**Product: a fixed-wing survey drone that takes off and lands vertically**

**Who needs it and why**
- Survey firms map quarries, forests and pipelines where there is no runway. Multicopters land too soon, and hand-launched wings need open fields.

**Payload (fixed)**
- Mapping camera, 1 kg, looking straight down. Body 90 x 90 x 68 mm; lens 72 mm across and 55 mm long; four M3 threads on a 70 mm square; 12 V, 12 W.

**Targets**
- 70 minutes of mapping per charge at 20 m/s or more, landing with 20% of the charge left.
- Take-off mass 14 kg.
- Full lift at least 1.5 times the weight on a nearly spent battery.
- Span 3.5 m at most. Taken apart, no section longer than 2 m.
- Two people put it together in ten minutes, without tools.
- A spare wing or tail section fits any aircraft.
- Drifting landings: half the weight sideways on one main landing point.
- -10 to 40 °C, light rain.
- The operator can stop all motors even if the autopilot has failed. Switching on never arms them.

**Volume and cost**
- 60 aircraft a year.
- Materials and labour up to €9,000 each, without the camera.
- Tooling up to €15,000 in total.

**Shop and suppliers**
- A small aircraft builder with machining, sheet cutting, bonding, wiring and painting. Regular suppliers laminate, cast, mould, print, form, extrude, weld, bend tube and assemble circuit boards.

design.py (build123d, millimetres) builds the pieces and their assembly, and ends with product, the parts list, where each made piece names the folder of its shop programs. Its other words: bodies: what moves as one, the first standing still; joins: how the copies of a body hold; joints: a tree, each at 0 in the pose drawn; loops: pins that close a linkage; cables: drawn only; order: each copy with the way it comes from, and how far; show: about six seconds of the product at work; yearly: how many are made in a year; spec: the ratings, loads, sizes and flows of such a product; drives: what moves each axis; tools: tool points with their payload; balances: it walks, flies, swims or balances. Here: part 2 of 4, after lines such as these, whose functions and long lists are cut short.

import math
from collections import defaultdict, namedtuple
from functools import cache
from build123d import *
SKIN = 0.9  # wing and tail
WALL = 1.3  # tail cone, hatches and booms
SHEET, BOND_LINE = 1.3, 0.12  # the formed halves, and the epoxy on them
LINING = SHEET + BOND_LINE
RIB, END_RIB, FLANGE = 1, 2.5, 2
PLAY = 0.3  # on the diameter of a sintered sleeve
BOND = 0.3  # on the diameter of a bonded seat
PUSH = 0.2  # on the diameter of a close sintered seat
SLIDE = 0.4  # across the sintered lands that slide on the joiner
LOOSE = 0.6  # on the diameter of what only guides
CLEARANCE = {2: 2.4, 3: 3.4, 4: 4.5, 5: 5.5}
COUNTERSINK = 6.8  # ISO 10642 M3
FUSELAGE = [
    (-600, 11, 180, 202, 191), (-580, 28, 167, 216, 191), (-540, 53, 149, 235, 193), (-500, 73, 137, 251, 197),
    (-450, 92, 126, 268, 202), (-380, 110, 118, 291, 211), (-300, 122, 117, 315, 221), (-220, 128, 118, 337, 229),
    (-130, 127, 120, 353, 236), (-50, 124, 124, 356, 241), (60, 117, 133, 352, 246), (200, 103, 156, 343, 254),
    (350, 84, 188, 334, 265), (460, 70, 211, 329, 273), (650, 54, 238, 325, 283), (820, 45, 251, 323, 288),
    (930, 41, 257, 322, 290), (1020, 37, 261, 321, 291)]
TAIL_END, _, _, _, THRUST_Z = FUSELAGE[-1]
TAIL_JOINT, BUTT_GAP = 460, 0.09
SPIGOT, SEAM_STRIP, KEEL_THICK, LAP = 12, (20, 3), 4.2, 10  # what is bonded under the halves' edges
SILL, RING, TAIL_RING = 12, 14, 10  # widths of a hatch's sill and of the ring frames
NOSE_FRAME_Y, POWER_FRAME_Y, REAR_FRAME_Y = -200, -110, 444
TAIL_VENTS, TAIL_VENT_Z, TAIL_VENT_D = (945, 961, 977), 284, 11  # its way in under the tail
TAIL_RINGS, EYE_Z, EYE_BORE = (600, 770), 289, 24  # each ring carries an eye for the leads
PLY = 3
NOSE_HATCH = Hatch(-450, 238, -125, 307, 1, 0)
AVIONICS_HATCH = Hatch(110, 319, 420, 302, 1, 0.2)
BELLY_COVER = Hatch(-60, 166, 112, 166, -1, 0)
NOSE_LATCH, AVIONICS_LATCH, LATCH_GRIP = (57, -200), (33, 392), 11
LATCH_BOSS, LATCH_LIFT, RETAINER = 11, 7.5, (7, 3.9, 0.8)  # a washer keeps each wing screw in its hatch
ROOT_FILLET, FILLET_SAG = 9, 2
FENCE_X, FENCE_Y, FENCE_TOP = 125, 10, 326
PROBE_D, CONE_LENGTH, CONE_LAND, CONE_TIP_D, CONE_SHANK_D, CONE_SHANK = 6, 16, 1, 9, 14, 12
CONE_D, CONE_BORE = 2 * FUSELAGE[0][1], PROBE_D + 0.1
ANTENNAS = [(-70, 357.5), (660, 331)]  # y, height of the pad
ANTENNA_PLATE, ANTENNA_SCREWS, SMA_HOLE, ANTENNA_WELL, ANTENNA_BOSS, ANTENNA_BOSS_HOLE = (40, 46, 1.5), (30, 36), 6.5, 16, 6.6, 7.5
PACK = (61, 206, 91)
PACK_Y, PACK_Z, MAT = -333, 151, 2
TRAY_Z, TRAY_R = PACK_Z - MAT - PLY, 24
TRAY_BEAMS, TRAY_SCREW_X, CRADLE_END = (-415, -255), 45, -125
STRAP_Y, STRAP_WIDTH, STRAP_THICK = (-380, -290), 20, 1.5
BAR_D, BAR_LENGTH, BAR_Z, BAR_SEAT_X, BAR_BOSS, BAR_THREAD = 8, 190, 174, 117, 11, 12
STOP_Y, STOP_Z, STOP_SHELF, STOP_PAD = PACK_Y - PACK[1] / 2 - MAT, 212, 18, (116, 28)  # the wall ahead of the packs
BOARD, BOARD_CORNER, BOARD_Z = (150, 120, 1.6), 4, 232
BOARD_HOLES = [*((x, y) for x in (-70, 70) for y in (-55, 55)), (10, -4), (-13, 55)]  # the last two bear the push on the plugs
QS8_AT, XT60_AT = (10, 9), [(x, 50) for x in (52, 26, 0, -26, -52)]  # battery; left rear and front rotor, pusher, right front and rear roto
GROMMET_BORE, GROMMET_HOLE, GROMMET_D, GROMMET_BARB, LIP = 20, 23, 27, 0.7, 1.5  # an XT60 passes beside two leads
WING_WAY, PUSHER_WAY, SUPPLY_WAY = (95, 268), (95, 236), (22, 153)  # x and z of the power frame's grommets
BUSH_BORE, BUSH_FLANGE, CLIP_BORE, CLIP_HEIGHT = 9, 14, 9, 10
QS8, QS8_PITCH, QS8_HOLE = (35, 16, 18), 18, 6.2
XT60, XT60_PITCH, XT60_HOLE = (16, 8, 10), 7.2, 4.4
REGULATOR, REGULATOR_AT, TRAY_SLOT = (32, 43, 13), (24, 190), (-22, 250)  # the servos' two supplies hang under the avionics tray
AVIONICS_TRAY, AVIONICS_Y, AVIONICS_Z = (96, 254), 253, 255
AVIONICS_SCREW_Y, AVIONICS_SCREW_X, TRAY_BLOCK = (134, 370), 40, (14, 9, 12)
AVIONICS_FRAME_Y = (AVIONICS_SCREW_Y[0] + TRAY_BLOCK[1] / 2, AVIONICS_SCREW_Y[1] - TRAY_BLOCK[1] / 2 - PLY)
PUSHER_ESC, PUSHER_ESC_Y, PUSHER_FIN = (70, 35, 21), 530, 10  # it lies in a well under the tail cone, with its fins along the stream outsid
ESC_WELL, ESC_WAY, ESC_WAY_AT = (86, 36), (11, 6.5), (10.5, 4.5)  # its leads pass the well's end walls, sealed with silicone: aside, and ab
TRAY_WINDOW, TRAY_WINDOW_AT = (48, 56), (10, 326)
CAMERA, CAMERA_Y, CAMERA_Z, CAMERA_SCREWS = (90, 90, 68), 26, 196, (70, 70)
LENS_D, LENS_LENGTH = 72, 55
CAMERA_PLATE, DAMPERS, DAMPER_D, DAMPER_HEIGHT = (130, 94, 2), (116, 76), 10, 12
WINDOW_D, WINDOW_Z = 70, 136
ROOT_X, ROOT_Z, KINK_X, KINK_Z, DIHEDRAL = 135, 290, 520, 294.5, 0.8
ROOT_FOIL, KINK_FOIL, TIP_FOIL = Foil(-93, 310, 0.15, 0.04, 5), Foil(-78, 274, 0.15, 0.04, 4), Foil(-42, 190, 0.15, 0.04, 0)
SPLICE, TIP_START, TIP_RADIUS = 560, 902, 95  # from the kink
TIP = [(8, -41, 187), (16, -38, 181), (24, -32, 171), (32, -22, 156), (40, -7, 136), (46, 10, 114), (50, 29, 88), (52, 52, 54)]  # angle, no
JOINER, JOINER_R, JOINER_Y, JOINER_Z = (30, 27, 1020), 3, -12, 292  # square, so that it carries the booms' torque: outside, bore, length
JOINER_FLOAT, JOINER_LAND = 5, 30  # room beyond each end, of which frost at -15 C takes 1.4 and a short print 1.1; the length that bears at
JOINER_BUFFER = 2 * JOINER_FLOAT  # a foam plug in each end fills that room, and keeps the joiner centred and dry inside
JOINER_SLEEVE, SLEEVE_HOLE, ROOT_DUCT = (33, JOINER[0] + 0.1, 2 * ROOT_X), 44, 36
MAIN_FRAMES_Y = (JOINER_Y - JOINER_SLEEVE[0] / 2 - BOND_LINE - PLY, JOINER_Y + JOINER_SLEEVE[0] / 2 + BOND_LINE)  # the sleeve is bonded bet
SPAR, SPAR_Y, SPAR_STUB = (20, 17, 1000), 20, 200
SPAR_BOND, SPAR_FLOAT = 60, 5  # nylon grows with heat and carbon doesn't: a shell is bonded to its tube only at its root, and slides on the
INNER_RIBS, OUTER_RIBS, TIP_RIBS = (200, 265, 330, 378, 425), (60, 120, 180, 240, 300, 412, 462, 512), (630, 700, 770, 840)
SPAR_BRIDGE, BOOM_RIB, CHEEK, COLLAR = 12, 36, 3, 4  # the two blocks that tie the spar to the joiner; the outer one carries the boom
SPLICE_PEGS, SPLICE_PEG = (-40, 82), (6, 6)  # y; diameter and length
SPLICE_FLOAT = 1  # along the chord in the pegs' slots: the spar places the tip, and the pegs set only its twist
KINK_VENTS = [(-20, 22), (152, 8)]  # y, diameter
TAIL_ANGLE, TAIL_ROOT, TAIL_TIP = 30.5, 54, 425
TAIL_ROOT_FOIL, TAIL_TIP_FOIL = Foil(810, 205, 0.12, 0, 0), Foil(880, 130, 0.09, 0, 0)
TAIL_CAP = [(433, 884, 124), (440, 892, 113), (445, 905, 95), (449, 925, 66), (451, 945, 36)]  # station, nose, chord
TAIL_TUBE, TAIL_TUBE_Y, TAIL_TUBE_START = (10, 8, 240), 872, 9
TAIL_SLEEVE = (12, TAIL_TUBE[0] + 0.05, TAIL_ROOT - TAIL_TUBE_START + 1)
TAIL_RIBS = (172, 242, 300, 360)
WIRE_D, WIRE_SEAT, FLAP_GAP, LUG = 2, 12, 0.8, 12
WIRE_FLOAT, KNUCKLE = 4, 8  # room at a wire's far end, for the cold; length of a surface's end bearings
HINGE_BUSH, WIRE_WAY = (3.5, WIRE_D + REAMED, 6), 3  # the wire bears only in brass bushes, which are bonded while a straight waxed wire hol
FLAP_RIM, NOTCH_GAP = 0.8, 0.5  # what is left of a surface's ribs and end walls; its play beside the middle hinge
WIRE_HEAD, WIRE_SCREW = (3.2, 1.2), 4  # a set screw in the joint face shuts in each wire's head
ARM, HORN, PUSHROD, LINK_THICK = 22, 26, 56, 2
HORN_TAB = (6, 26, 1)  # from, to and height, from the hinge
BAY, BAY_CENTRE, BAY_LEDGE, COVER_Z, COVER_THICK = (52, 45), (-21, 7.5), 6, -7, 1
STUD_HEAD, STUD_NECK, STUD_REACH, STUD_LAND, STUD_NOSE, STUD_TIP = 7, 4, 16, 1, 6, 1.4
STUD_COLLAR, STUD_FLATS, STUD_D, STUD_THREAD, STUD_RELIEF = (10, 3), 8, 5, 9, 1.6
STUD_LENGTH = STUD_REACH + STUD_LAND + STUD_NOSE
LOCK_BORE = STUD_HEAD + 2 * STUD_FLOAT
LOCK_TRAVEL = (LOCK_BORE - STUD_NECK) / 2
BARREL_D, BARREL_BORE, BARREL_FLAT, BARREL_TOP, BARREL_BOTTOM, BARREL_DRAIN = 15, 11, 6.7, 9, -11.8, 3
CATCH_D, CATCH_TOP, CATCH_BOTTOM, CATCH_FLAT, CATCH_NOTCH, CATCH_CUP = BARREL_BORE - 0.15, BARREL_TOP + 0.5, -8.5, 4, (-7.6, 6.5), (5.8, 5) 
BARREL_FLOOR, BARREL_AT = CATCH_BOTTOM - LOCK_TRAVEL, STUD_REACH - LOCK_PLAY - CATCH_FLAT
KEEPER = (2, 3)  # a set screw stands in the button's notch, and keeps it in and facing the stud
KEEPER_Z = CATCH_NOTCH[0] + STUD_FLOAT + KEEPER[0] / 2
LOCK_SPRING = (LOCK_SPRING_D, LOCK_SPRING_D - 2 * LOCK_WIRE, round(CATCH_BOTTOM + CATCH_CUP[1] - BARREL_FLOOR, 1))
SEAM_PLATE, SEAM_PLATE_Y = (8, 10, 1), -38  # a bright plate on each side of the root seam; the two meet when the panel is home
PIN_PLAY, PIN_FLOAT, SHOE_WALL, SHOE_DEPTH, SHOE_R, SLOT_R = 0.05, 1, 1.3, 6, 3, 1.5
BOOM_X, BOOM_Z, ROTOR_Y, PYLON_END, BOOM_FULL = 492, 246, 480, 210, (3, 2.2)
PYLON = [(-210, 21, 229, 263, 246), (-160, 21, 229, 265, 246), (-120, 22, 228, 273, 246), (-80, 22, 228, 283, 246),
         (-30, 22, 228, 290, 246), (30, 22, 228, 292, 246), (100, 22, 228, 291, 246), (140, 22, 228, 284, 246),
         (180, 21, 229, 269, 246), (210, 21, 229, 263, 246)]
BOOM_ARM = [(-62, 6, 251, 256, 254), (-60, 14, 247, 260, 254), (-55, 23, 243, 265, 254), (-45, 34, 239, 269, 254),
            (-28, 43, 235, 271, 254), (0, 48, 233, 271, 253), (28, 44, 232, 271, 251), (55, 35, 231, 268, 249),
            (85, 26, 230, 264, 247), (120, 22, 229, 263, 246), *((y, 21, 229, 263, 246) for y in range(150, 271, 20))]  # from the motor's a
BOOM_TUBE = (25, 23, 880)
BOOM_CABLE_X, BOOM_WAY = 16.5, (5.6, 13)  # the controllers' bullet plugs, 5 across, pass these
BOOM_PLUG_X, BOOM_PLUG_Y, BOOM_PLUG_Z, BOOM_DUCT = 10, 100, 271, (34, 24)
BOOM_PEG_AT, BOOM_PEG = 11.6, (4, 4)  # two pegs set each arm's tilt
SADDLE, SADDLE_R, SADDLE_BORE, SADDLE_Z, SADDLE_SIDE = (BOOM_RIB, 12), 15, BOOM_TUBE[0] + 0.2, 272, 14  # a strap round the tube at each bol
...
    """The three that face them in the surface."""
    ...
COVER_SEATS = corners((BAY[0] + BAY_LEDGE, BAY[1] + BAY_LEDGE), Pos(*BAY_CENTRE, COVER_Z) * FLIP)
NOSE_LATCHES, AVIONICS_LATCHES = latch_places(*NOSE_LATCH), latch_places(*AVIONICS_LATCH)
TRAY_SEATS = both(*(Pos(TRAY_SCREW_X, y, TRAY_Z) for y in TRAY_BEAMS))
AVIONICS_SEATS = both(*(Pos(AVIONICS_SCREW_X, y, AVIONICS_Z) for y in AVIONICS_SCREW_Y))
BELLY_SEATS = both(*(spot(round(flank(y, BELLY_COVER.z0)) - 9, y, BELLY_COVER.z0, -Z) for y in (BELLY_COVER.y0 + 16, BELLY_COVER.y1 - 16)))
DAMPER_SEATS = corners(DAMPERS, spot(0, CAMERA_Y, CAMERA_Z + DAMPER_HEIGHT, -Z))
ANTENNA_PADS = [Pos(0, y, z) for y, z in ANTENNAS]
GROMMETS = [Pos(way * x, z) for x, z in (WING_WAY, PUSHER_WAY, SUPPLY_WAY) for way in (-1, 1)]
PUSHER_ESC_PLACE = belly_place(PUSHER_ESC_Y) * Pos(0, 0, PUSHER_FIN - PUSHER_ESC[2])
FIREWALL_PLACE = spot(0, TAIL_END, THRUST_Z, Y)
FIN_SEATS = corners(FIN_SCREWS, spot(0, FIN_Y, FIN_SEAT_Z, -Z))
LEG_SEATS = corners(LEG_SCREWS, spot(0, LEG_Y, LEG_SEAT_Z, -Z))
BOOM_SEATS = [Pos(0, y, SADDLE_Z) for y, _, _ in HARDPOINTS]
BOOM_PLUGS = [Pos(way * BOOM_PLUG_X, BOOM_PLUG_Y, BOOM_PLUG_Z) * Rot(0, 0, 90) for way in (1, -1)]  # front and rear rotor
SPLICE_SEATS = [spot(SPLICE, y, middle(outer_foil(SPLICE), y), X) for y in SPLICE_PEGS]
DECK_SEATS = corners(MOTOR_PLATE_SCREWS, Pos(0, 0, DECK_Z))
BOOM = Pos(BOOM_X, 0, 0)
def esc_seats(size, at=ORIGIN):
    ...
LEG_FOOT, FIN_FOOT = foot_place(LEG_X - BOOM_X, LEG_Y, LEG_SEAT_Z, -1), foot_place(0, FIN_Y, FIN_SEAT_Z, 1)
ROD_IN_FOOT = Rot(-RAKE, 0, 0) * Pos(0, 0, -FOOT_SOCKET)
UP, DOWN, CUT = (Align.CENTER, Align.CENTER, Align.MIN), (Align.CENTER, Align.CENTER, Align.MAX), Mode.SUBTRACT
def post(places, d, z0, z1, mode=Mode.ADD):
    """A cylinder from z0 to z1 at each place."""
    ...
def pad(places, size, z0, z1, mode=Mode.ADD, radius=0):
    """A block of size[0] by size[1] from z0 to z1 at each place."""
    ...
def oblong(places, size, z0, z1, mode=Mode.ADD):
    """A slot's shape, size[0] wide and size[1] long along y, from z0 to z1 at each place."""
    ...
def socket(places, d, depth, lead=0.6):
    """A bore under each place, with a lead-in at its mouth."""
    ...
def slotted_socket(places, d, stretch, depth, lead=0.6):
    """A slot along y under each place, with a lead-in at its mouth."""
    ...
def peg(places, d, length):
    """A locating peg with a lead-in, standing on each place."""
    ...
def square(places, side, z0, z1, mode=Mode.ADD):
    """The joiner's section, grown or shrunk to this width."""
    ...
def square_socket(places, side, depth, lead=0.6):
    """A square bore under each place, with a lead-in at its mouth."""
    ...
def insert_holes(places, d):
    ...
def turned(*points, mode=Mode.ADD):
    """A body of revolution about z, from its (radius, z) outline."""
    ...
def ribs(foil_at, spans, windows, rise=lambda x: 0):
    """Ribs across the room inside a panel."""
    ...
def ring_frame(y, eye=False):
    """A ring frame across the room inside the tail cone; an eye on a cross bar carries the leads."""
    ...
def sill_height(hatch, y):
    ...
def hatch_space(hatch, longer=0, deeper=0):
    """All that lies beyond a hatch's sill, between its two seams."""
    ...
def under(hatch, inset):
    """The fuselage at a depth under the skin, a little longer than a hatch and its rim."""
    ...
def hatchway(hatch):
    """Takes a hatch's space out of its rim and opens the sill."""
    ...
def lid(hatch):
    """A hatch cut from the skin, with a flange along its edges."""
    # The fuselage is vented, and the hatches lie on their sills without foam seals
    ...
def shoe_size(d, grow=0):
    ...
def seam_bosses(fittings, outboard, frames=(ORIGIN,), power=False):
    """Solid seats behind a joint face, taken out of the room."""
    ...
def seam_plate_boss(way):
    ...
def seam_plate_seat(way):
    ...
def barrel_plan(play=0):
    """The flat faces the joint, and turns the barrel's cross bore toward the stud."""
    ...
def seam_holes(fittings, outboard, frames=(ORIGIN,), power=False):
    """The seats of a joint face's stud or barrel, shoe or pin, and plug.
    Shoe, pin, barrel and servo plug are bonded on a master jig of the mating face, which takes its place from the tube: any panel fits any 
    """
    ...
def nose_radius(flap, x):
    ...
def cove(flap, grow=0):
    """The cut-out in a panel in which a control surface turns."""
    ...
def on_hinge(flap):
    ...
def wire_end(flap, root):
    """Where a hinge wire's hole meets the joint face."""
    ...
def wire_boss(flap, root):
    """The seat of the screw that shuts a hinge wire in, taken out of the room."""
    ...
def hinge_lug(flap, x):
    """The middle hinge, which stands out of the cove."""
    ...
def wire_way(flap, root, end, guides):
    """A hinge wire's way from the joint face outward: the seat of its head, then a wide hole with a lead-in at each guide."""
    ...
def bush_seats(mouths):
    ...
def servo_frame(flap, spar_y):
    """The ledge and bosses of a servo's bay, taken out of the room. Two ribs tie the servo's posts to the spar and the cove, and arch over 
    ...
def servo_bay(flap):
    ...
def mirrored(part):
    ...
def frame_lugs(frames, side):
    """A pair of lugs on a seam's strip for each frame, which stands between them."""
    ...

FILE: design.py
def make_camera_bay():
    """The rim of the belly cover, with four brackets for the camera's dampers and a strip under the keel seam."""
    y0, y1 = CRADLE_END + 1, BELLY_COVER.y1 + LAP
    brackets = both(*(Pos(DAMPERS[0] / 2 + 45, CAMERA_Y + way * DAMPERS[1] / 2, CAMERA_Z + DAMPER_HEIGHT) for way in (-1, 1)))
    with BuildPart() as extent:
        add(hatch_space(BELLY_COVER, LAP, LAP))
        pad(brackets, (104, 14), -40, 22)
        pad([Pos(0, (y0 + BELLY_COVER.y0) / 2, TRAY_Z)], (SEAM_STRIP[0], BELLY_COVER.y0 - y0), -60, 0)
    with BuildPart() as room:
        add(hull(y0 - 5, y1 + 5, LINING + SEAM_STRIP[1]))
        add(hatch_space(BELLY_COVER, FLANGE, FLANGE), mode=CUT)
        post(BELLY_SEATS, 9, 0, -8, CUT)
        post(DAMPER_SEATS, DAMPER_D, 0, -10, CUT)
        pad(brackets, (90, 4), 0.5, 23, CUT)
    with BuildPart() as bay:
        add(hull(y0 - 5, y1 + 5, LINING) & extent.part)
        add(room.part, mode=CUT)
        hatchway(BELLY_COVER)
        insert_holes(BELLY_SEATS + DAMPER_SEATS, 3)
        frame_lugs([POWER_FRAME_Y - PLY], -1)
    return bay.part


def wing_stub():
    """The wing's root, which runs out into the fuselage in a fillet."""
    edge, foot = ([p + Z * z for p in foil_points(ROOT_FOIL, -grow)] for grow, z in ((0, ROOT_Z), (ROOT_FILLET, ROOT_Z - FILLET_SAG)))
    for k in (0, -1):
        foot[k] += Y * ROOT_FILLET
    guides = [(a + X * ROOT_X, a + X * (flank(a.Y, a.Z) + 3), b + X * (flank(b.Y, b.Z) + 1.2)) for a, b in zip(edge, foot)]
    rings = [outline([a * (1 - t) ** 2 + b * (2 * t * (1 - t)) + c * t ** 2 for a, b, c in guides]) for t in (0, 0.25, 0.5, 0.75, 1)]
    inside = outline([p + X * 40 for p in foot])
    return Solid(Shell([Face(rings[0]), *Shell.make_loft(rings).faces(), *Shell.make_loft([rings[-1], inside], ruled=True).faces(), Face(inside)]))


@cache
def make_left_wing_root():
    sleeve = [spot(ROOT_X, JOINER_Y, JOINER_Z, X)]
    with BuildPart() as room:
        extrude(Face(section(ROOT_FOIL, Pos(0, 0, ROOT_Z), WALL)), ROOT_X - END_RIB, dir=X)
        square(sleeve, JOINER_SLEEVE[0] + 3, 0, -ROOT_X, CUT)
        seam_bosses(ROOT_SEAM, False, power=True)
        seam_plate_boss(-1)
    with BuildPart() as root:
        add(wing_stub())
        with BuildSketch(Plane(Pos(FENCE_X, FENCE_Y, ROOT_Z + skins(ROOT_FOIL, FENCE_Y)[1] - 1))):
            Ellipse(4, 20)
        with BuildSketch(Plane(Pos(FENCE_X, FENCE_Y + 12, FENCE_TOP))):
            Ellipse(1, 5)
        loft()
        add(room.part, mode=CUT)
        add(hull(ROOT_FOIL.nose - 20, ROOT_FOIL.nose + ROOT_FOIL.chord + 20, -BOND_LINE), mode=CUT)
        square_socket(sleeve, JOINER_SLEEVE[0] + BOND, 50, 0.4)
        seam_holes(ROOT_SEAM, False, power=True)
        seam_plate_seat(-1)
    return root.part


def make_right_wing_root():
    return mirrored(make_left_wing_root())


def antenna_holes(at):
    post([at], ANTENNA_WELL, 1, -16, CUT)
    insert_holes(corners(ANTENNA_SCREWS, at), 2)


def make_antenna_seat():
    """A flat seat that bridges the spine's seam; four bosses locate it in the skins."""
    at, (y, _) = ANTENNA_PADS[0], ANTENNAS[0]
    with BuildPart() as seat:
        pad([at], ANTENNA_PLATE, -6, 0, radius=6)
        add(hull(y - 45, y + 45, -BOND_LINE), mode=CUT)
        post(corners(ANTENNA_SCREWS, at), ANTENNA_BOSS, -0.5, -7)
        antenna_holes(at)
    return seat.part


def root_space(seats, way, play=0):
    """What a leg's root takes out of the skin above it. Its ends lean with the blade, along which it slides in."""
    y, z = sum(seat.position.Y for seat in seats) / len(seats), seats[0].position.Z
    half, lean = max(seat.position.Y for seat in seats) - y + 6 + play, way * 30 * math.tan(math.radians(RAKE))
    with BuildPart() as space:
        with BuildSketch(Plane.YZ):
            Polygon((y - half, z), (y - half + lean, z - 30), (y + half + lean, z - 30), (y + half, z), align=None)
        extrude(amount=40, both=True)
    return space.part


def rod_entry(foot, z):
    """Where a leg's rod passes the height z."""
    start = foot * ROD_IN_FOOT
    return start * Pos(0, 0, (z - start.position.Z) / math.cos(math.radians(RAKE)))


def tail_skin():
    return hull(TAIL_JOINT, TAIL_END)


def make_tail_section():
    sleeves = both(TAIL * spot(TAIL_ROOT, TAIL_TUBE_Y, 0, X))
    spigot, rod = (TAIL_JOINT - SPIGOT, TAIL_JOINT + FLANGE), rod_entry(FIN_FOOT, FIN_SEAT_Z)
    well, ears = [PUSHER_ESC_PLACE], esc_seats(PUSHER_ESC, PUSHER_ESC_PLACE)
    ways = [spot(end * ESC_WELL[0] / 2, side * ESC_WAY_AT[0], ESC_WAY_AT[1], X) for end, side in ((-1, -1), (-1, 1), (1, -1))]  # supply, throttle, phases
    with BuildPart() as room:
        add(hull(TAIL_JOINT + PLY, TAIL_END - 7, WALL))
        add([stub := panel(tail_foil, 15, TAIL_ROOT - END_RIB, WALL).moved(TAIL), stub.mirror(Plane.YZ)])
        for y in TAIL_RINGS:
            ring_frame(y, eye=True)
        ring_frame(TAIL_TUBE_Y)
        post(sleeves, TAIL_SLEEVE[0] + 4, 1, -TAIL_ROOT, CUT)
        seam_bosses(TAIL_SEAM, False, [TAIL])
        seam_bosses(RIGHT_TAIL_SEAM, False, [other(TAIL)])
        pad([Pos(0, FIN_Y, FIN_SEAT_Z)], (80, FIN_SCREWS[1] + 19), -30, FLANGE, CUT)
        pad([Pos(0, FIN_Y + way * FIN_SCREWS[1] / 2, FIN_SEAT_Z) for way in (-1, 1)], (80, 10), 0, 7, CUT)  # cross ribs for the fin's screws
        post([rod], FIN_ROD[0] + 6, -1, FIN_BOSS, CUT)
        pad([rod], (80, 3), -1, FIN_BOSS - 6, CUT)
        pad(well, [side + 2 * WALL for side in ESC_WELL], -FLANGE, 30, CUT, 2 + WALL)
        post(ears, 8, 0, -7, CUT)
    with BuildPart() as cone:
        add(tail_skin())
        add([stub := panel(tail_foil, 15, TAIL_ROOT).moved(TAIL), stub.mirror(Plane.YZ)])
        add(hull(*spigot, LINING))
        add(room.part, mode=CUT)
        add(hull(spigot[0] - 1, spigot[1] + 2, LINING + 1.5), mode=CUT)
        pad(ANTENNA_PADS[1:], ANTENNA_PLATE, -11, 0, radius=6)
        antenna_holes(ANTENNA_PADS[1])
        pad(well, ESC_WELL, 0, 30, CUT, 2)
        oblong(within(well, ways), ESC_WAY[::-1], -WALL - 1, WALL + 1, CUT)
        socket(sleeves, TAIL_SLEEVE[0] + BOND, TAIL_SLEEVE[2])
        seam_holes(TAIL_SEAM, False, [TAIL])
        seam_holes(RIGHT_TAIL_SEAM, False, [other(TAIL)])
        add(root_space(FIN_SEATS, 1, PLAY), mode=CUT)
        post([rod], FIN_ROD[0] + PUSH, -2, FIN_BOSS + 1, CUT)
        socket([Pos(rod.position) * FLIP], FIN_ROD[0], 0.9, 0.8)
        post([spot(0, y, TAIL_VENT_Z, X) for y in TAIL_VENTS], TAIL_VENT_D, -60, 60, CUT)
        post([FIREWALL_PLACE], FIREWALL_VENT_CIRCLE + VENT + 4, 1, -8, CUT)
        pad([FIREWALL_PLACE * Pos(PHASE_SLOT_X - 4, 0)], (PHASE_SLOT[0] + 12, PHASE_SLOT[1] + 4), 1, -8, CUT, 5.5)
        insert_holes(FIN_SEATS + ears + corners(FIREWALL_SCREWS, FIREWALL_PLACE), 3)
    return cone.part


def top_hatch(hatch, latches):
    """A tongue hooks under the front rim, and two captive wing screws hold the rear; undone, they are its handles."""
    y, rim = hatch.y0, min(crown(12, hatch.y0 - d, SILL) for d in (0, FLANGE)) - 0.4
    with BuildPart() as cover:
        lid(hatch)
        with BuildSketch(Plane.YZ):
            Polygon((y + 1.2, rim + 7), (y + 1.2, rim), (y - FLANGE, rim - 0.4), (y - 7, rim - 2.6), (y - 7, rim - 4.6), (y + 4.2, rim - 2.4), (y + 4.2, rim + 7), align=None)
        extrude(amount=12, both=True)
        post(latches, LATCH_BOSS, 0, -LATCH_GRIP)
        post(latches, CLEARANCE[4], 1, -LATCH_GRIP - 1, CUT)
        post(latches, RETAINER[0] + PUSH, LATCH_LIFT - LATCH_GRIP, -LATCH_GRIP - 1, CUT)
    return cover.part


def make_nose_hatch():
    return top_hatch(NOSE_HATCH, NOSE_LATCHES)


def make_avionics_hatch():
    return top_hatch(AVIONICS_HATCH, AVIONICS_LATCHES)


def make_belly_cover():
    pane = [Pos(0, CAMERA_Y, WINDOW_Z)]
    with BuildPart() as seats:
        post(pane, WINDOW_D + 6, -20, 2)
        post(BELLY_SEATS, 11, 0, 20)
        add(under(BELLY_COVER, WALL / 2), mode=Mode.INTERSECT)
    with BuildPart() as cover:
        lid(BELLY_COVER)
        add(seats.part)
        post(pane, WINDOW_D + 0.6, 0, 5, CUT)
        post(pane, WINDOW_D - 8, -20, 1, CUT)
        post(BELLY_SEATS, CLEARANCE[3], -1, 4, CUT)
        post(BELLY_SEATS, 6.6, 2, 30, CUT)
    return cover.part


def frame_outline(y, inset=LINING):
    """A chain of arcs that clears the skins on both faces of a frame, from y aft."""
    centre = Vector(0, girth(FUSELAGE, y)[3])
    faces = [[Vector((half @ (k / 16)).X, (half @ (k / 16)).Z) for half in oval(face, inset).edges() for k in range(16)] for face in (y, y + PLY)]
    points = [min(pair, key=lambda point: (point - centre).length) for pair in zip(*faces)]
    return Face(Wire([Edge.make_three_point_arc(points[k], points[k + 1], points[(k + 2) % 32]) for k in range(0, 32, 2)]))


def strip_notch(y, side):
    """A flat on a frame, which passes over the seam's strip."""
    with Locations((0, girth(FUSELAGE, y + PLY / 2, LINING)[1 + (side > 0)])):
        Rectangle(200, 2 * (KEEL_THICK + 1.5), mode=CUT)


def open_frame(y, side, end, beam=None):
    """A horseshoe over the spine (side 1) or under the keel (side -1), whose arms end at a height; beam: the top and depth of a cross beam."""
    with BuildPart() as frame:
        with BuildSketch():
            add(frame_outline(y))
            with BuildSketch(mode=CUT):
                add(frame_outline(y, LINING + RING))
                if beam:
                    with Locations((0, beam[0] - beam[1] / 2)):
                        Rectangle(300, beam[1], mode=CUT)
            with Locations((0, end - side * 150)):
                Rectangle(300, 300, mode=CUT)
            strip_notch(y, side)
        extrude(amount=PLY)
    return frame.part


def below_rim(hatch, y):
    return round(sill_height(hatch, y)) - LAP - 2


def make_nose_frame():
    return open_frame(NOSE_FRAME_Y, -1, below_rim(NOSE_HATCH, NOSE_FRAME_Y))


def main_frame(y):
    """Its cross beam is bonded to one flat side of the joiner's sleeve."""
    return open_frame(y, 1, BELLY_COVER.z0 + LAP + 4, (JOINER_Z + JOINER[0] / 2, JOINER[0]))


def make_front_main_frame():
    return main_frame(MAIN_FRAMES_Y[0])


def make_main_frame():
    return main_frame(MAIN_FRAMES_Y[1])


def avionics_frame(y):
    return open_frame(y, -1, below_rim(AVIONICS_HATCH, y), (AVIONICS_Z, TRAY_BLOCK[2] + 2))


def make_front_avionics_frame():
    return avionics_frame(AVIONICS_FRAME_Y[0])


def make_rear_avionics_frame():
    return avionics_frame(AVIONICS_FRAME_Y[1])


def make_tray_block():
    with BuildPart() as block:
        pad([ORIGIN], TRAY_BLOCK, -TRAY_BLOCK[2], 0, radius=1)
        insert_holes([ORIGIN], 3)
    return block.part

def make_power_frame():
    with BuildPart() as frame:
        with BuildSketch():
            add(frame_outline(POWER_FRAME_Y - PLY))
            strip_notch(POWER_FRAME_Y - PLY, -1)
            with Locations((0, BOARD_Z)), Locations(*BOARD_HOLES):
                Circle(CLEARANCE[3] / 2, mode=CUT)
            with Locations((BOARD_HOLES[4][0] - 42, BOARD_Z), (BOARD_HOLES[4][0] + 34, BOARD_Z)):
                RectangleRounded(48, 84, 12, mode=CUT)
            with Locations(*GROMMETS):
                Circle(GROMMET_HOLE / 2, mode=CUT)
            with Locations((0, BOARD_Z - 34)), GridLocations(2 * WING_WAY[0] - 6, 0, 2, 1):
                SlotOverall(36, 26, rotation=90, mode=CUT)  # the bays' air goes round the board
            with Locations((0, BOARD_Z + 85)):
                SlotOverall(100, 36, mode=CUT)
        extrude(amount=PLY)
    return frame.part


def make_rear_frame():
    with BuildPart() as frame:
        with BuildSketch():
            add(frame_outline(REAR_FRAME_Y))
            with Locations((0, 290), (0, 249)):
                SlotOverall(84, 31, mode=CUT)
        extrude(amount=PLY)
    return frame.part


def make_battery_tray():
    with BuildPart() as tray:
        with BuildSketch():
            with Locations((0, PACK_Y)):
                RectangleRounded(2 * PACK[0] + 16, PACK[1], TRAY_R)
            with Locations(*both(*(Pos(PACK[0] + STRAP_THICK / 2, y) for y in STRAP_Y))):
                SlotOverall(STRAP_WIDTH + 5, 3, rotation=90, mode=CUT)
            with Locations(*both(Pos(PACK[0] / 2, PACK_Y))):
                SlotOverall(130, 30, rotation=90, mode=CUT)
        extrude(amount=PLY)
        with Locations(*(Pos(seat.position.X, seat.position.Y, PLY) for seat in TRAY_SEATS)):
            CounterSinkHole(CLEARANCE[3] / 2, COUNTERSINK / 2, counter_sink_angle=90)
    return tray.part


def make_battery_mat():
    with BuildPart() as mat:
        with BuildSketch():
            RectangleRounded(2 * PACK[0] - 2, PACK[1] - 2, TRAY_R)
            with GridLocations(PACK[0], 0, 2, 1):
                SlotOverall(130, 30, rotation=90, mode=CUT)
        extrude(amount=MAT)
    return mat.part


def make_battery_pad():
    with BuildPart() as cushion:
        pad([ORIGIN], STOP_PAD, 0, MAT, radius=4)
    return cushion.part


def make_joiner_buffer():
    with BuildPart() as plug:
        square([ORIGIN], JOINER[1], 0, JOINER_BUFFER)
    return plug.part


def make_avionics_tray():
    with BuildPart() as tray:
        with BuildSketch():
            with Locations((0, AVIONICS_Y)):
                RectangleRounded(*AVIONICS_TRAY, 6)
            with Locations(*((seat.position.X, seat.position.Y) for seat in AVIONICS_SEATS)):
                Circle(CLEARANCE[3] / 2, mode=CUT)
            with Locations(TRAY_WINDOW_AT):
                RectangleRounded(*TRAY_WINDOW, 10, mode=CUT)
            with Locations(TRAY_SLOT):
                SlotOverall(30, 10, mode=CUT)  # leads from the regulators
        extrude(amount=PLY)
    return tray.part


def make_camera_plate():
    with BuildPart() as plate:
        with BuildSketch():
            RectangleRounded(*CAMERA_PLATE[:2], 8)
            Circle(LENS_D / 2 + 2, mode=CUT)
            with Locations(*corners(DAMPERS), *corners(CAMERA_SCREWS)):
                Circle(CLEARANCE[3] / 2, mode=CUT)
            with GridLocations(106, 0, 2, 1):
                SlotOverall(54, 12, rotation=90, mode=CUT)
        extrude(amount=CAMERA_PLATE[2])
    return plate.part


def make_seam_plate():
    with BuildPart() as plate:
        with BuildSketch():
            RectangleRounded(*SEAM_PLATE[:2], 1)
            Circle(CLEARANCE[2] / 2, mode=CUT)
        extrude(amount=SEAM_PLATE[2])
    return plate.part


def make_antenna_plate():
    with BuildPart() as plate:
        with BuildSketch():
            RectangleRounded(*ANTENNA_PLATE[:2], 6)
            Circle(SMA_HOLE / 2, mode=CUT)  # SMA bulkhead
            with Locations(*corners(ANTENNA_SCREWS)):
                Circle(CLEARANCE[2] / 2, mode=CUT)
        extrude(amount=ANTENNA_PLATE[2])
    return plate.part


def make_firewall():
    with BuildPart() as wall:
        with BuildSketch():
            RectangleRounded(*FIREWALL[:2], FIREWALL_R)
            Circle(6, mode=CUT)
            with Locations(*circle(PUSHER_BOLTS, 4)):  # motor base, 4 x M4 on 30
                Circle(CLEARANCE[4] / 2, mode=CUT)
            with Locations(*circle(FIREWALL_VENT_CIRCLE, 4, 0)):
                Circle(VENT / 2, mode=CUT)
            with Locations((PHASE_SLOT_X, 0)):
                SlotOverall(*PHASE_SLOT[::-1], rotation=90, mode=CUT)
            with Locations(*corners(FIREWALL_SCREWS)):
                Circle(CLEARANCE[3] / 2, mode=CUT)
        extrude(amount=FIREWALL[2])
    return wall.part


def make_probe_cone():
    r, shank, bore = CONE_D / 2, CONE_SHANK_D / 2, CONE_BORE / 2
    with BuildPart() as cone:
        turned((bore, -CONE_SHANK), (shank - 0.5, -CONE_SHANK), (shank, 0.5 - CONE_SHANK), (shank, 0), (r, 0), (r, CONE_LAND), (CONE_TIP_D / 2, CONE_LENGTH), (bore, CONE_LENGTH))
    return cone.part


def make_stop_bar():
    with BuildPart() as bar:
        Cylinder(BAR_D / 2, BAR_LENGTH)
        chamfer(bar.edges().filter_by(GeomType.CIRCLE), 0.5)
        ends = [Pos(0, 0, BAR_LENGTH / 2), FLIP * Pos(0, 0, BAR_LENGTH / 2)]
        post(ends, 4, 0, -BAR_THREAD, CUT)
        post(ends, 3.3, 0, -BAR_THREAD - 4, CUT)
    return bar.part


def make_power_board():
    with BuildPart() as board:
        with BuildSketch():
            RectangleRounded(*BOARD[:2], BOARD_CORNER)
            with Locations(*BOARD_HOLES):
                Circle(1.6, mode=CUT)
            for sockets, pitch, hole in (([QS8_AT], QS8_PITCH, QS8_HOLE), (XT60_AT, XT60_PITCH, XT60_HOLE)):
                with Locations(*sockets), GridLocations(pitch, 0, 2, 1):
                    Circle(hole / 2, mode=CUT)
        extrude(amount=BOARD[2])
    return board.part


# ---------------------------------------------------------------- wing and tail


def inner_skin(inset=0, end=0):
    return Solid.make_loft([section(inner_foil(ROOT_X + end), Pos(ROOT_X + end, 0, inner_rise(ROOT_X + end)), inset),
                            section(inner_foil(KINK_X - end), OUTER * Pos(-end, 0, 0), inset)], ruled=True)


def vents(foil, at, windows):
    """Holes in an end rib, through which the powder leaves."""
    with BuildSketch(Plane(at * Plane.YZ.location)) as holes:
        for y, d in windows:
            with Locations((y, middle(foil, y))):
                Circle(d / 2)
    extrude(holes.sketch, END_RIB + 1, both=True, mode=CUT)


def boom_rib():
    """A box that ties both hardpoints to the joiner and the spar, taken out of the room."""
    (front, _, _), (rear, _, _) = HARDPOINTS
    ahead = JOINER_Y - JOINER[0] / 2 - COLLAR
    cheeks = [Pos(BOOM_X + way * (BOOM_RIB - CHEEK) / 2, (front + rear) / 2, JOINER_Z) for way in (-1, 1)]
    pad(cheeks, (CHEEK, rear - front + SADDLE[1]), -40, 40, CUT)
    post([spot(BOOM_X, y, JOINER_Z, X) for y in (ahead - 5, SPAR_Y + 18)], 7, -BOOM_RIB / 2 - 1, BOOM_RIB / 2 + 1)  # ways out for the powder
    pad([Pos(BOOM_X, (ahead + SPAR_Y) / 2, JOINER_Z)], (BOOM_RIB, SPAR_Y - ahead), -40, 40, CUT)
    pad(within([BOOM], BOOM_SEATS), (BOOM_RIB, COLLAR), -10, 60, CUT)
    post(within([BOOM], BOOM_SEATS), HARDPOINT_HEAD[0] + 3, -10, 60, CUT)


@cache
def make_left_inner_panel():
    sleeve, spar = [spot(ROOT_X, JOINER_Y, JOINER_Z, -X)], [OUTER * spot(0, SPAR_Y, 0, X)]
    reach, land = JOINER[2] / 2 + JOINER_FLOAT - ROOT_X, BOOM_X - BOOM_RIB / 2 - ROOT_X
    hardpoints, bridge = [BOOM * Pos(0, y, top) for y, top, _ in HARDPOINTS], Pos(INNER_RIBS[2], (JOINER_Y + SPAR_Y) / 2 - 2.5, JOINER_Z)
    with BuildPart() as room:
        add(inner_skin(SKIN, END_RIB))
        ribs(inner_foil, INNER_RIBS, lambda foil: [(foil.nose + 9, -38), (40, 100), (124, 150)], inner_rise)
        ribs(inner_foil, [BOOM_X - BOOM_RIB / 2 - 3], lambda foil: [(foil.nose + 9, -38), (60, 122), (130, 152)], inner_rise)
        square(sleeve, JOINER[0] + SLIDE + LOOSE + 2 * SKIN, 0, ROOT_X - KINK_X, CUT)
        square(sleeve, JOINER[0] + 2 * CHEEK - 1, 0, -JOINER_LAND, CUT)
        pad([Pos(ROOT_X + land / 2, JOINER_Y, JOINER_Z)], (land + 2, RIB), -40, 40, CUT)  # shear web
        post(spar, SPAR[0] + PLAY + 2, 0, -SPAR_STUB - SPAR_FLOAT - 2, CUT)
        pad([OUTER * Pos(-SPAR_STUB / 2, SPAR_Y, 0)], (SPAR_STUB, RIB), -40, 0, CUT)
        pad([bridge], (SPAR_BRIDGE, SPAR_Y - JOINER_Y + (JOINER[0] + SPAR[0]) / 2 + 2 * COLLAR), -40, 40, CUT)
        boom_rib()
        seam_bosses(ROOT_SEAM, True, power=True)
        seam_plate_boss(1)
        seam_bosses(OUTER_SEAM, False, [OUTER])
    with BuildPart() as wing:
        add(inner_skin())
        add(room.part, mode=CUT)
        pad(within([BOOM], BOOM_SEATS), SADDLE, 0, 6)  # flat seats for the boom's saddles
        square_socket(sleeve, JOINER[0] + SLIDE, reach, 0.8)
        for start, end in ((JOINER_LAND, INNER_RIBS[2] - SPAR_BRIDGE - ROOT_X), (INNER_RIBS[2] + SPAR_BRIDGE - ROOT_X, land - 5)):  # it bears only at the root and in both blocks
            square(sleeve, JOINER[0] + SLIDE + LOOSE, -start, -end, CUT)
        post(sleeve, 22, -reach + 1, ROOT_X - KINK_X - 2, CUT)
        socket(spar, SPAR[0] + PLAY, SPAR_STUB + SPAR_FLOAT, 0.8)
        post(spar, 10, -SPAR_STUB, -SPAR_STUB - SPAR_FLOAT - 3, CUT)
        seam_holes(ROOT_SEAM, True, power=True)
        seam_plate_seat(1)
        seam_holes(OUTER_SEAM, False, [OUTER])
        post(hardpoints, HARDPOINT_D + BOND, 0, -60, CUT)
        post(hardpoints, HARDPOINT_HEAD[0] + BOND, 10, -HARDPOINT_HEAD[1], CUT)
        pad([BOOM * Pos(0, BOOM_PLUG_Y, SADDLE_Z)], BOOM_DUCT, 0, 9, CUT, 6)  # the boom's plugs stand in this opening
        vents(ROOT_FOIL, Pos(ROOT_X, 0, ROOT_Z), [(-55, 20), (117, 12), (160, 9)])
        vents(KINK_FOIL, OUTER, [(-56, 14), KINK_VENTS[1]])
    return wing.part


def outer_windows(foil):
    return [(foil.nose + 10, SPAR_Y - 16), (SPAR_Y + 16, AILERON.y - 20)]


def spar_sleeve(x0, x1):
    post([spot(0, SPAR_Y, 0, X)], SPAR[0] + BOND + 2, x0, x1, CUT)
    pad([Pos((x0 + x1) / 2, SPAR_Y, 0)], (x1 - x0, RIB), -40, 40, CUT)  # shear web


def glue_stop(root, d, wall=0):
    """A groove in a tube's sleeve, at which the epoxy ends."""
    post([root], d + 2 + 2 * wall, wall - SPAR_BOND, -SPAR_BOND - 4 - wall, CUT)


@cache
def make_left_outer_panel():
    guides, knuckle, spar = [x - 3 for x in OUTER_RIBS if x < AILERON.x0], AILERON.x0 - WIRE_SEAT - 2, spot(0, SPAR_Y, 0, -X)
    with BuildPart() as room:
        add(panel(outer_foil, END_RIB, SPLICE - END_RIB, SKIN))
        add(cove(AILERON, SKIN), mode=CUT)
        ribs(outer_foil, OUTER_RIBS, lambda foil: outer_windows(foil) + [(AILERON.y + 6, AILERON.y + 40)])
        spar_sleeve(0, SPLICE)
        glue_stop(spar, SPAR[0], RIB)
        seam_bosses(OUTER_SEAM, True)
        servo_frame(AILERON, SPAR_Y)
        wire_boss(AILERON, 0)
        post([wire_end(AILERON, x) for x in guides], 7, 0, -6, CUT)
        post(on_hinge(AILERON), 7, knuckle, AILERON.x0, CUT)
        post(SPLICE_SEATS, SPLICE_PEG[0] + 4, 0, -SPLICE_PEG[1], CUT)
    with BuildPart() as wing:
        add(panel(outer_foil, 0, SPLICE))
        add(room.part, mode=CUT)
        add(cove(AILERON), mode=CUT)
        hinge_lug(AILERON, AILERON_LUG)
        socket([spar], SPAR[0] + BOND, SPLICE + 1, 0.8)
        glue_stop(spar, SPAR[0])
        slotted_socket(SPLICE_SEATS, SPLICE_PEG[0] + PUSH, SPLICE_FLOAT, SPLICE_PEG[1] + 1)
        wire_way(AILERON, 0, SPLICE + 1, [*guides, knuckle, AILERON_LUG - LUG / 2])
        bush_seats(within([hinge_place(AILERON)], panel_knuckles(AILERON, AILERON_LUG)[:2]))
        seam_holes(OUTER_SEAM, True)
        servo_bay(AILERON)
        vents(KINK_FOIL, ORIGIN, KINK_VENTS)
        vents(outer_foil(SPLICE), Pos(SPLICE, 0, 0), [(-18, 16), (58, 16)])
    return wing.part


def tip_skin(inset=0):
    """The tip curls up round an arc while its leading edge sweeps back; its skin thickens toward the end."""
    rows = [(0, TIP_FOIL.nose, TIP_FOIL.chord), *(TIP[:-2] if inset else TIP)]
    return Solid.make_loft([section(TIP_FOIL._replace(nose=nose, chord=chord), Pos(TIP_START, 0, TIP_RADIUS) * Rot(0, -angle, 0) * Pos(0, 0, -TIP_RADIUS),
                                    inset * (1 + angle / 60))
                            for angle, nose, chord in rows])


def joined(*solids):
    """Lofts that meet end to end, as one solid."""
    faces = [face for solid in solids for face in solid.faces()]
    return Solid(Shell([a for a in faces if not any(a is not b and (a.center() - b.center()).length < 0.01 for b in faces)]))


@cache
def make_left_tip_panel():
    spar_end = SPAR[2] - SPAR_STUB + SPAR_FLOAT
    with BuildPart() as room:
        add(joined(panel(outer_foil, SPLICE + END_RIB, TIP_START, SKIN), tip_skin(SKIN)))
        add(cove(AILERON, SKIN), mode=CUT)
        ribs(outer_foil, TIP_RIBS, outer_windows)
        spar_sleeve(SPLICE, spar_end + 3)
        post(on_hinge(AILERON), 7, AILERON.x1, AILERON.x1 + WIRE_SEAT + WIRE_FLOAT + 3, CUT)
    with BuildPart() as wing:
        add(joined(panel(outer_foil, SPLICE, TIP_START), tip_skin()))
        add(room.part, mode=CUT)
        add(cove(AILERON), mode=CUT)
        socket([spot(SPLICE, SPAR_Y, 0, -X)], SPAR[0] + PLAY, spar_end - SPLICE, 0.8)
        peg([seat * FLIP for seat in SPLICE_SEATS], *SPLICE_PEG)
        post([spot(spar_end, SPAR_Y, 0, X)], 10, 0, 4, CUT)
        post([wire_end(AILERON, AILERON.x1 + FLAP_GAP)], WIRE_WAY, 0, -WIRE_SEAT - WIRE_FLOAT - 3, CUT)
        bush_seats(within([hinge_place(AILERON)], panel_knuckles(AILERON, AILERON_LUG)[2:]))
        vents(outer_foil(SPLICE), Pos(SPLICE, 0, 0), [(-18, 16), (58, 16)])
    return wing.part


@cache
def make_left_tail_panel():
    sleeve, reach = [spot(TAIL_ROOT, TAIL_TUBE_Y, 0, -X)], TAIL_TUBE_START + TAIL_TUBE[2] - TAIL_ROOT + 2
    cap = Solid.make_loft([section(TAIL_TIP_FOIL._replace(nose=nose, chord=chord), Pos(x, 0, 0))
                           for x, nose, chord in [(TAIL_TIP, *TAIL_TIP_FOIL[:2]), *TAIL_CAP]])
    with BuildPart() as room:
        add(panel(tail_foil, TAIL_ROOT + END_RIB, TAIL_TIP - 1, SKIN))
        add(cove(RUDDERVATOR, SKIN), mode=CUT)
        ribs(tail_foil, TAIL_RIBS, lambda foil: [(TAIL_TUBE_Y + 14, RUDDERVATOR.y - 16)] + [(foil.nose + 8, TAIL_TUBE_Y - 10)] * (foil.nose < 845))
        post(sleeve, TAIL_TUBE[0] + BOND + 2, 0, -reach - 2, CUT)
        pad([Pos(TAIL_ROOT + reach / 2, TAIL_TUBE_Y, 0)], (reach, RIB), -20, 20, CUT)  # shear web
        glue_stop(sleeve[0], TAIL_TUBE[0], RIB)
        seam_bosses(TAIL_SEAM, True)
        servo_frame(RUDDERVATOR, TAIL_TUBE_Y)
        post(on_hinge(RUDDERVATOR), 7, TAIL_ROOT, TAIL_TIP, CUT)
        wire_boss(RUDDERVATOR, TAIL_ROOT)
    with BuildPart() as fin:
        add(joined(panel(tail_foil, TAIL_ROOT, TAIL_TIP), cap))
        add(room.part, mode=CUT)
        add(cove(RUDDERVATOR), mode=CUT)
        socket(sleeve, TAIL_TUBE[0] + BOND, reach)
        post(sleeve, 6, -reach + 1, -reach - 3, CUT)
        glue_stop(sleeve[0], TAIL_TUBE[0])
        hinge_lug(RUDDERVATOR, RUDDERVATOR_LUG)
        wire_way(RUDDERVATOR, TAIL_ROOT, RUDDERVATOR.x1 + FLAP_GAP + WIRE_SEAT + WIRE_FLOAT, [RUDDERVATOR_LUG - LUG / 2])
        bush_seats(within([hinge_place(RUDDERVATOR)], panel_knuckles(RUDDERVATOR, RUDDERVATOR_LUG)))
        seam_holes(TAIL_SEAM, True)
        servo_bay(RUDDERVATOR)
        vents(TAIL_ROOT_FOIL, Pos(TAIL_ROOT, 0, 0), [(845, 12), (986, 4)])
    return fin.part


def flap_skin(flap, inset=0, end=0):
    """A control surface with a round nose, about its hinge line."""
    wires = []
    for x in (flap.x0 + end, flap.x1 - end):
        foil = flap.foil(x)
        ys = [flap.y + (room_end(foil, inset) - flap.y) * k / 4 for k in range(5)]
        low, high = ([Vector(x, y - flap.y, skins(foil, y)[side] - flap.z + inset * (1 - 2 * side)) for y in ys] for side in (0, 1))
        nose = (low[0] + high[0]) / 2 - Y * (nose_radius(flap, x) - inset)
        wires.append(Wire([Edge.make_spline(high, parameters=list(range(5))), Edge.make_line(high[-1], low[-1]),
                           Edge.make_spline(low[::-1], parameters=list(range(5))), Edge.make_three_point_arc(low[0], nose, high[0])]))
    return Solid.make_loft(wires, ruled=True)


def surface_blocks(flap, lug, tab):
    """The solid seats of a surface's horn and hinge bushes, taken out of a room."""
    pad(tab, (LINK_THICK + 4, HORN_TAB[1] - HORN_TAB[0] + 4), -20, 20, CUT)
    pad([Pos(lug + (KNUCKLE - 3) / 2, -10, 0)], (LUG + 2 * NOTCH_GAP + KNUCKLE + 3, 32), -20, 20, CUT)
    pad([Pos(x, -10, 0) for x in (flap.x0, flap.x1)], (2 * KNUCKLE, 28), -20, 20, CUT)


def control_surface(flap, spans, lug):
    """One hollow from end to end, for brush and air lance to clear of powder: both ends are open, the ribs are only rims, and the nose has a row of holes, hidden in the cove."""
    tab = [Pos(flap.horn_x, (HORN_TAB[0] + HORN_TAB[1]) / 2, HORN_TAB[2])]
    bays = sorted((flap.x0, *spans, lug, flap.x1))
    with BuildPart() as room:
        add(flap_skin(flap, SKIN, 2 * SKIN))
        pad([Pos(x, 0, 0) for x in spans], (RIB, 200), -20, 20, CUT)
        surface_blocks(flap, lug, tab)
    with BuildPart() as passage:
        add(flap_skin(flap, SKIN + FLAP_RIM, -1))
        surface_blocks(flap, lug, tab)
    with BuildPart() as surface:
        add(flap_skin(flap))
        add(room.part, mode=CUT)
        add(passage.part, mode=CUT)
        for x in (a + (b - a) * k / 3 for a, b in zip(bays, bays[1:]) for k in (1, 2)):
            post([spot(x, 0, 0, -Y)], round(0.8 * nose_radius(flap, x)), 0, 20, CUT)
        pad([Pos(lug, -10, 0)], (LUG + 2 * NOTCH_GAP, 28.4), -20, 20, CUT)
        post([spot(0, 0, 0, X)], WIRE_WAY, flap.x0 - 1, flap.x1 + 1, CUT)
        socket([spot(x, 0, 0, -X) for x in (lug - LUG / 2 - NOTCH_GAP - 3, flap.x1 - KNUCKLE)], WIRE_WAY, 1.5, 1.2)
        bush_seats(surface_knuckles(flap, lug))
        pad(tab, (LINK_THICK + BOND, HORN_TAB[1] - HORN_TAB[0] + BOND), -20, 0, CUT)
    return surface.part


@cache
def make_left_aileron():
    return control_surface(AILERON, (470, 660, 765), AILERON_LUG)


@cache
def make_left_ruddervator():
    return control_surface(RUDDERVATOR, (200, 325), RUDDERVATOR_LUG)


def make_right_inner_panel():
    return mirrored(make_left_inner_panel())


def make_right_outer_panel():
    return mirrored(make_left_outer_panel())


def make_right_tip_panel():
    return mirrored(make_left_tip_panel())


def make_right_tail_panel():
    return mirrored(make_left_tail_panel())


def make_right_aileron():
    return mirrored(make_left_aileron())


def make_right_ruddervator():
    return mirrored(make_left_ruddervator())


def hinge_wire(length):
    with BuildPart() as wire:
        Cylinder(WIRE_D / 2, length, align=UP)
        chamfer(wire.edges().sort_by(Axis.Z)[-1], 0.3)
        Cylinder(WIRE_HEAD[0] / 2, WIRE_HEAD[1], align=UP)
    return wire.part


def make_aileron_wire():
    return hinge_wire(AILERON_WIRE)


def make_ruddervator_wire():
    return hinge_wire(RUDDERVATOR_WIRE)


def make_hinge_bush():
    outside, bore, length = HINGE_BUSH
    with BuildPart() as bush:
        Cylinder(outside / 2, length, align=DOWN)
        Hole(bore / 2)
        chamfer(bush.edges().filter_by(GeomType.CIRCLE).group_by(SortBy.RADIUS)[0], 0.3)
    return bush.part


def make_horn():
    front, back, top = HORN_TAB
    with BuildPart() as horn:
        with BuildSketch(Plane.YZ) as plan:
            Polygon((front, top), (front, -13), (-3, -HORN + 1), (2, -HORN - 2), (back, -11), (back, top), align=None)
            with Locations((0, -HORN)):
                Circle(4.2)
            fillet(plan.vertices().filter_by_position(Axis.Y, -14, 2), 1)
            with Locations((0, -HORN)):
                Circle(1.1, mode=CUT)
            with Locations((front + 5, -3), (back - 5, -3)):
                Circle(1.25, mode=CUT)  # keys for the epoxy
        extrude(amount=LINK_THICK / 2, both=True)
    return horn.part


def make_servo_cover():
    with BuildPart() as cover:
        with BuildSketch():
            with Locations(BAY_CENTRE):
                RectangleRounded(*(side + 2 * BAY_LEDGE for side in BAY), 3)
            with Locations(*((seat.position.X, seat.position.Y) for seat in COVER_SEATS)):
                Circle(CLEARANCE[2] / 2, mode=CUT)
            SlotOverall(26, LINK_THICK + 1.6, rotation=90, mode=CUT)
        extrude(amount=COVER_THICK / 2, both=True)
    return cover.part


def make_lock_stud():
    (collar_d, collar), head, neck, thread, core = STUD_COLLAR, STUD_HEAD / 2, STUD_NECK / 2, STUD_D / 2, STUD_D / 2 - 0.6
    r = collar_d / 2
    with BuildPart() as stud:
        turned((0, -STUD_THREAD), (thread - 0.5, -STUD_THREAD), (thread, 0.5 - STUD_THREAD), (thread, -STUD_RELIEF), (core, -STUD_RELIEF), (core, 0), (r, 0), (r, collar),
               (neck, collar + r - neck), (neck, STUD_REACH), (head, STUD_REACH), (head, STUD_REACH + STUD_LAND), (STUD_TIP / 2, STUD_LENGTH), (0, STUD_LENGTH))
        pad([Pos(way * (STUD_FLATS / 2 + 2), 0) for way in (-1, 1)], (4, 10), 0, collar + 2, CUT)
    return stud.part


KEEPER_PLACE = spot(0, -CATCH_FLAT - 0.1 - KEEPER[1], KEEPER_Z, -Y)


def make_lock_barrel():
    """A cup that guides the button; the stud passes its cross bore, and rain leaves by its floor."""
    with BuildPart() as barrel:
        extrude(Pos(0, 0, BARREL_BOTTOM) * barrel_plan(), BARREL_TOP - BARREL_BOTTOM)
        turned((BARREL_D / 2 - 0.5, BARREL_BOTTOM), (BARREL_D, BARREL_BOTTOM), (BARREL_D, BARREL_BOTTOM + BARREL_D / 2 + 0.5), mode=CUT)
        socket([Pos(0, 0, BARREL_TOP)], BARREL_BORE, BARREL_TOP - BARREL_FLOOR, 0.3)
        post([ORIGIN], BARREL_DRAIN, 0, BARREL_BOTTOM, CUT)
        post([spot(0, 0, 0, Y)], LOCK_BORE, -BARREL_D, BARREL_D, CUT)
        post([KEEPER_PLACE], KEEPER[0], 1, -KEEPER[1], CUT)
    return barrel.part


def make_lock_button():
    """The lower edge of its hole lies in the stud's neck, and the head bears square on the floor of its notch."""
    low, high = CATCH_NOTCH
    with BuildPart() as button:
        post([ORIGIN], CATCH_D, CATCH_BOTTOM, CATCH_TOP)
        chamfer(button.edges().filter_by(GeomType.CIRCLE), 0.3)
        post([ORIGIN], CATCH_CUP[0], CATCH_BOTTOM, CATCH_BOTTOM + CATCH_CUP[1], CUT)
        post([spot(0, 0, LOCK_TRAVEL, Y)], LOCK_BORE, -CATCH_D, CATCH_D, CUT)
        pad([Pos(0, -CATCH_FLAT - 2)], (CATCH_D, 4), low, high, CUT)
    return button.part


def make_lock_spring():
    return tube(*LOCK_SPRING)


def pin_shoe(d):
    with BuildPart() as shoe:
        pad([ORIGIN], shoe_size(d), -SHOE_DEPTH, 0, radius=SHOE_R)
        pad([ORIGIN], (d + PIN_PLAY, d + 2 * PIN_FLOAT), -SHOE_DEPTH, 0, CUT, SLOT_R)
        chamfer(shoe.faces().sort_by(Axis.Z)[-1].inner_wires()[0].edges(), 0.3)
    return shoe.part


def make_wing_shoe():
    return pin_shoe(ROOT_SEAM.pin_d)


def make_tail_shoe():
    return pin_shoe(TAIL_SEAM.pin_d)


def hardpoint(length):
    r, head, recess, bore = HARDPOINT_D / 2, HARDPOINT_HEAD[0] / 2, HARDPOINT_RECESS[0] / 2, CLEARANCE[5] / 2
    with BuildPart() as bush:
        turned((bore, -length), (r - 0.5, -length), (r, 0.5 - length), (r, -HARDPOINT_HEAD[1]), (head, -HARDPOINT_HEAD[1]), (head, -0.5), (head - 0.5, 0),
               (recess, 0), (recess, -HARDPOINT_RECESS[1]), (bore, -HARDPOINT_RECESS[1]))
    return bush.part


def make_front_hardpoint():
    return hardpoint(HARDPOINTS[0][2])


def make_rear_hardpoint():
    return hardpoint(HARDPOINTS[1][2])


# ---------------------------------------------------------------- booms and legs


@cache
def pylon_skin():
    return fairing(PYLON, -PYLON_END, PYLON_END)


def boom_webs(places):
    """Webs that carry the boom's tube, taken out of the room."""
    with BuildPart() as webs:
        for y, length in places:
            pad([spot(0, y, BOOM_Z, Y)], (120, 120), -FLANGE / 2, FLANGE / 2)
            post([spot(0, y, BOOM_Z, Y)], BOOM_TUBE[0] + BOND + 2, -length / 2, length / 2)
    add(webs.part, mode=CUT)


def boom_ways(places):
    for y, length in places:
        pad(both(spot(BOOM_CABLE_X, y, BOOM_Z + 1, Y)), BOOM_WAY, -length, length, CUT, 2.7)


def boom_pegs(y, way):
    return both(spot(BOOM_PEG_AT, y, BOOM_Z + BOOM_PEG_AT, Y * way))

def saddle_plan(play=0, above=0):
    """A saddle's outline across the boom, from its seat downward."""
    half, r, centre = (SADDLE[0] + play) / 2, SADDLE_R + play / 2, BOOM_Z - SADDLE_Z
    with BuildSketch(Plane.XZ) as plan:
        with BuildLine():
            Polyline((r, centre), (half, -SADDLE_SIDE), (half, above), (-half, above), (-half, -SADDLE_SIDE), (-r, centre))
            ThreePointArc((-r, centre), (0, centre - r), (r, centre))
        make_face()
    return plan.sketch


SADDLE_WAYS = both(spot(SADDLE_WAY[0], 0, SADDLE_WAY[1], Y))


def make_boom_saddle():
    """Goes round the boom's tube and takes a bolt from the wing, metal to metal."""
    with BuildPart() as saddle:
        extrude(saddle_plan(), SADDLE[1] / 2, both=True)
        post([spot(0, 0, BOOM_Z - SADDLE_Z, Y)], SADDLE_BORE, -SADDLE[1], SADDLE[1], CUT)
        post(SADDLE_WAYS, SADDLE_WAY_D, -SADDLE[1], SADDLE[1], CUT)  # for the front rotor's leads
        post([ORIGIN], 5, 0, BOOM_Z - SADDLE_Z, CUT)
    return saddle.part


@cache
def make_left_pylon():
    under_wing, webs = Pos(-BOOM_X, 0, 0), [(-150, 20), (150, 20)]
    rod, plugs = rod_entry(LEG_FOOT, LEG_SEAT_Z), [Pos(0, BOOM_PLUG_Y, BOOM_PLUG_Z)]
    block = (LEG_Y - LEG_ROD[1] * 0.8, HARDPOINTS[0][0] - SADDLE[1] / 2)
    with BuildPart() as room:
        add(fairing(PYLON, END_RIB - PYLON_END, PYLON_END - END_RIB, WALL))
        add(inner_skin(-PLAY - WALL).moved(under_wing), mode=CUT)
        boom_webs(webs)
        pad([spot(0, seat.position.Y, BOOM_Z, Y) for seat in BOOM_SEATS], (120, 120), -SADDLE[1] / 2 - FLANGE, SADDLE[1] / 2 + FLANGE, CUT)  # bulkheads round the saddles
        pad([Pos(0, LEG_Y, LEG_SEAT_Z)], (60, LEG_SCREWS[1] + 19), -20, 7, CUT)
        pad([Pos(-SADDLE_R - 3, sum(block) / 2, LEG_SEAT_Z)], (2 * SADDLE_R, block[1] - block[0]), 0, LEG_BLOCK_Z - LEG_SEAT_Z, CUT)
    with BuildPart() as pylon:
        add(pylon_skin())
        add(inner_skin(-PLAY).moved(under_wing), mode=CUT)
        add(room.part, mode=CUT)
        pad(plugs, [side - 1 for side in BOOM_DUCT], -FLANGE, XT60[2] - 2, radius=5.5)
        pad(BOOM_PLUGS, [side + BOND for side in XT60[:2]], 0, XT60[2], CUT)
        pad(BOOM_PLUGS, (XT60[0] - 1, XT60[1] - 2), 1, -FLANGE - 1, CUT, 1)
        pad(plugs, (7, 12), XT60[2], -FLANGE - 1, CUT, 1)  # for the two throttle leads and their plugs
        post([spot(0, 0, BOOM_Z, Y)], BOOM_TUBE[0] + BOND, -PYLON_END - 1, PYLON_END + 1, CUT)
        for seat in BOOM_SEATS:
            extrude(seat * saddle_plan(BOND, 20), (SADDLE[1] + BOND) / 2, both=True, mode=CUT)
        post(within(BOOM_SEATS, SADDLE_WAYS[:1]), SADDLE_LINER[1], -SADDLE[1] / 2 - FLANGE - 1, SADDLE[1] / 2 + FLANGE + 1, CUT)
        boom_ways([(y, 2) for y, _ in webs] + [(y, 4) for y in (-PYLON_END, PYLON_END)])
        socket(boom_pegs(-PYLON_END, -1) + boom_pegs(PYLON_END, 1), BOOM_PEG[0] + PUSH, BOOM_PEG[1] + 0.3, 0.3)
        add(root_space(LEG_SEATS, -1, PLAY), mode=CUT)
        pad([rod], [side + PUSH for side in LEG_ROD[:2]], -4, LEG_BLOCK_Z - LEG_SEAT_Z + 3, CUT)
        pad([rod], [side + 1 for side in LEG_ROD[:2]], -4, 3, CUT)  # lead-in
        insert_holes(LEG_SEATS, 3)
    return pylon.part


def make_right_pylon():
    return mirrored(make_left_pylon())


def make_boom_arm():
    end, tube_end, webs = ROTOR_Y - PYLON_END, ROTOR_Y - BOOM_TUBE[2] / 2, [(62, 44), (165, 16)]
    controller = esc_seats(LIFT_ESC, Pos(0, 0, LIFT_ESC_Z))
    with BuildPart() as room:
        add(fairing(BOOM_ARM, BOOM_ARM[2][0], end - END_RIB, WALL + 0.2))
        pad([Pos(0, 0, DECK_Z)], (120, 140), -FLANGE, 20, CUT)
        boom_webs(webs)
        post(DECK_SEATS, 9, 0, -9, CUT)
        pad([Pos(0, MOTOR_PLATE_SCREWS[1] / 2 + 12, DECK_Z)], (MOTOR_PLATE_SCREWS[0], 24), -12, 0, CUT)
        post(controller, 7.4, 0, -20, CUT)
    with BuildPart() as arm:
        add(fairing(BOOM_ARM, BOOM_ARM[0][0], end))
        pad([Pos(0, 0, DECK_Z)], (120, 200), 0, 20, CUT)
        add(room.part, mode=CUT)
        pad([Pos(0, 0, DECK_Z)], DECK_OPENING, -FLANGE - 1, 1, CUT, DECK_OPENING[2])
        socket([spot(0, end, BOOM_Z, Y)], BOOM_TUBE[0] + BOND, end - tube_end + 1, 0.5)
        boom_ways([(y, 2) for y, _ in webs] + [(end, 4)])
        insert_holes(DECK_SEATS, 3)
        insert_holes(controller, 2)
        peg(boom_pegs(end, 1), *BOOM_PEG)
        pad([ORIGIN], [side + LOOSE for side in LIFT_ESC[:2]], 225, LIFT_ESC_Z + 1, CUT, 2)
        pad([Pos(0, y, 0) for y in (-28, -21, 21, 28)], (30, 3), 225, LIFT_ESC_Z, CUT, 1.4)  # air for the motor, and drains
        post([Pos(0, PLATE_LEAD_Y, DECK_Z)], BUSH_FLANGE + 0.6, 1, -FLANGE - 2, CUT)
    return arm.part
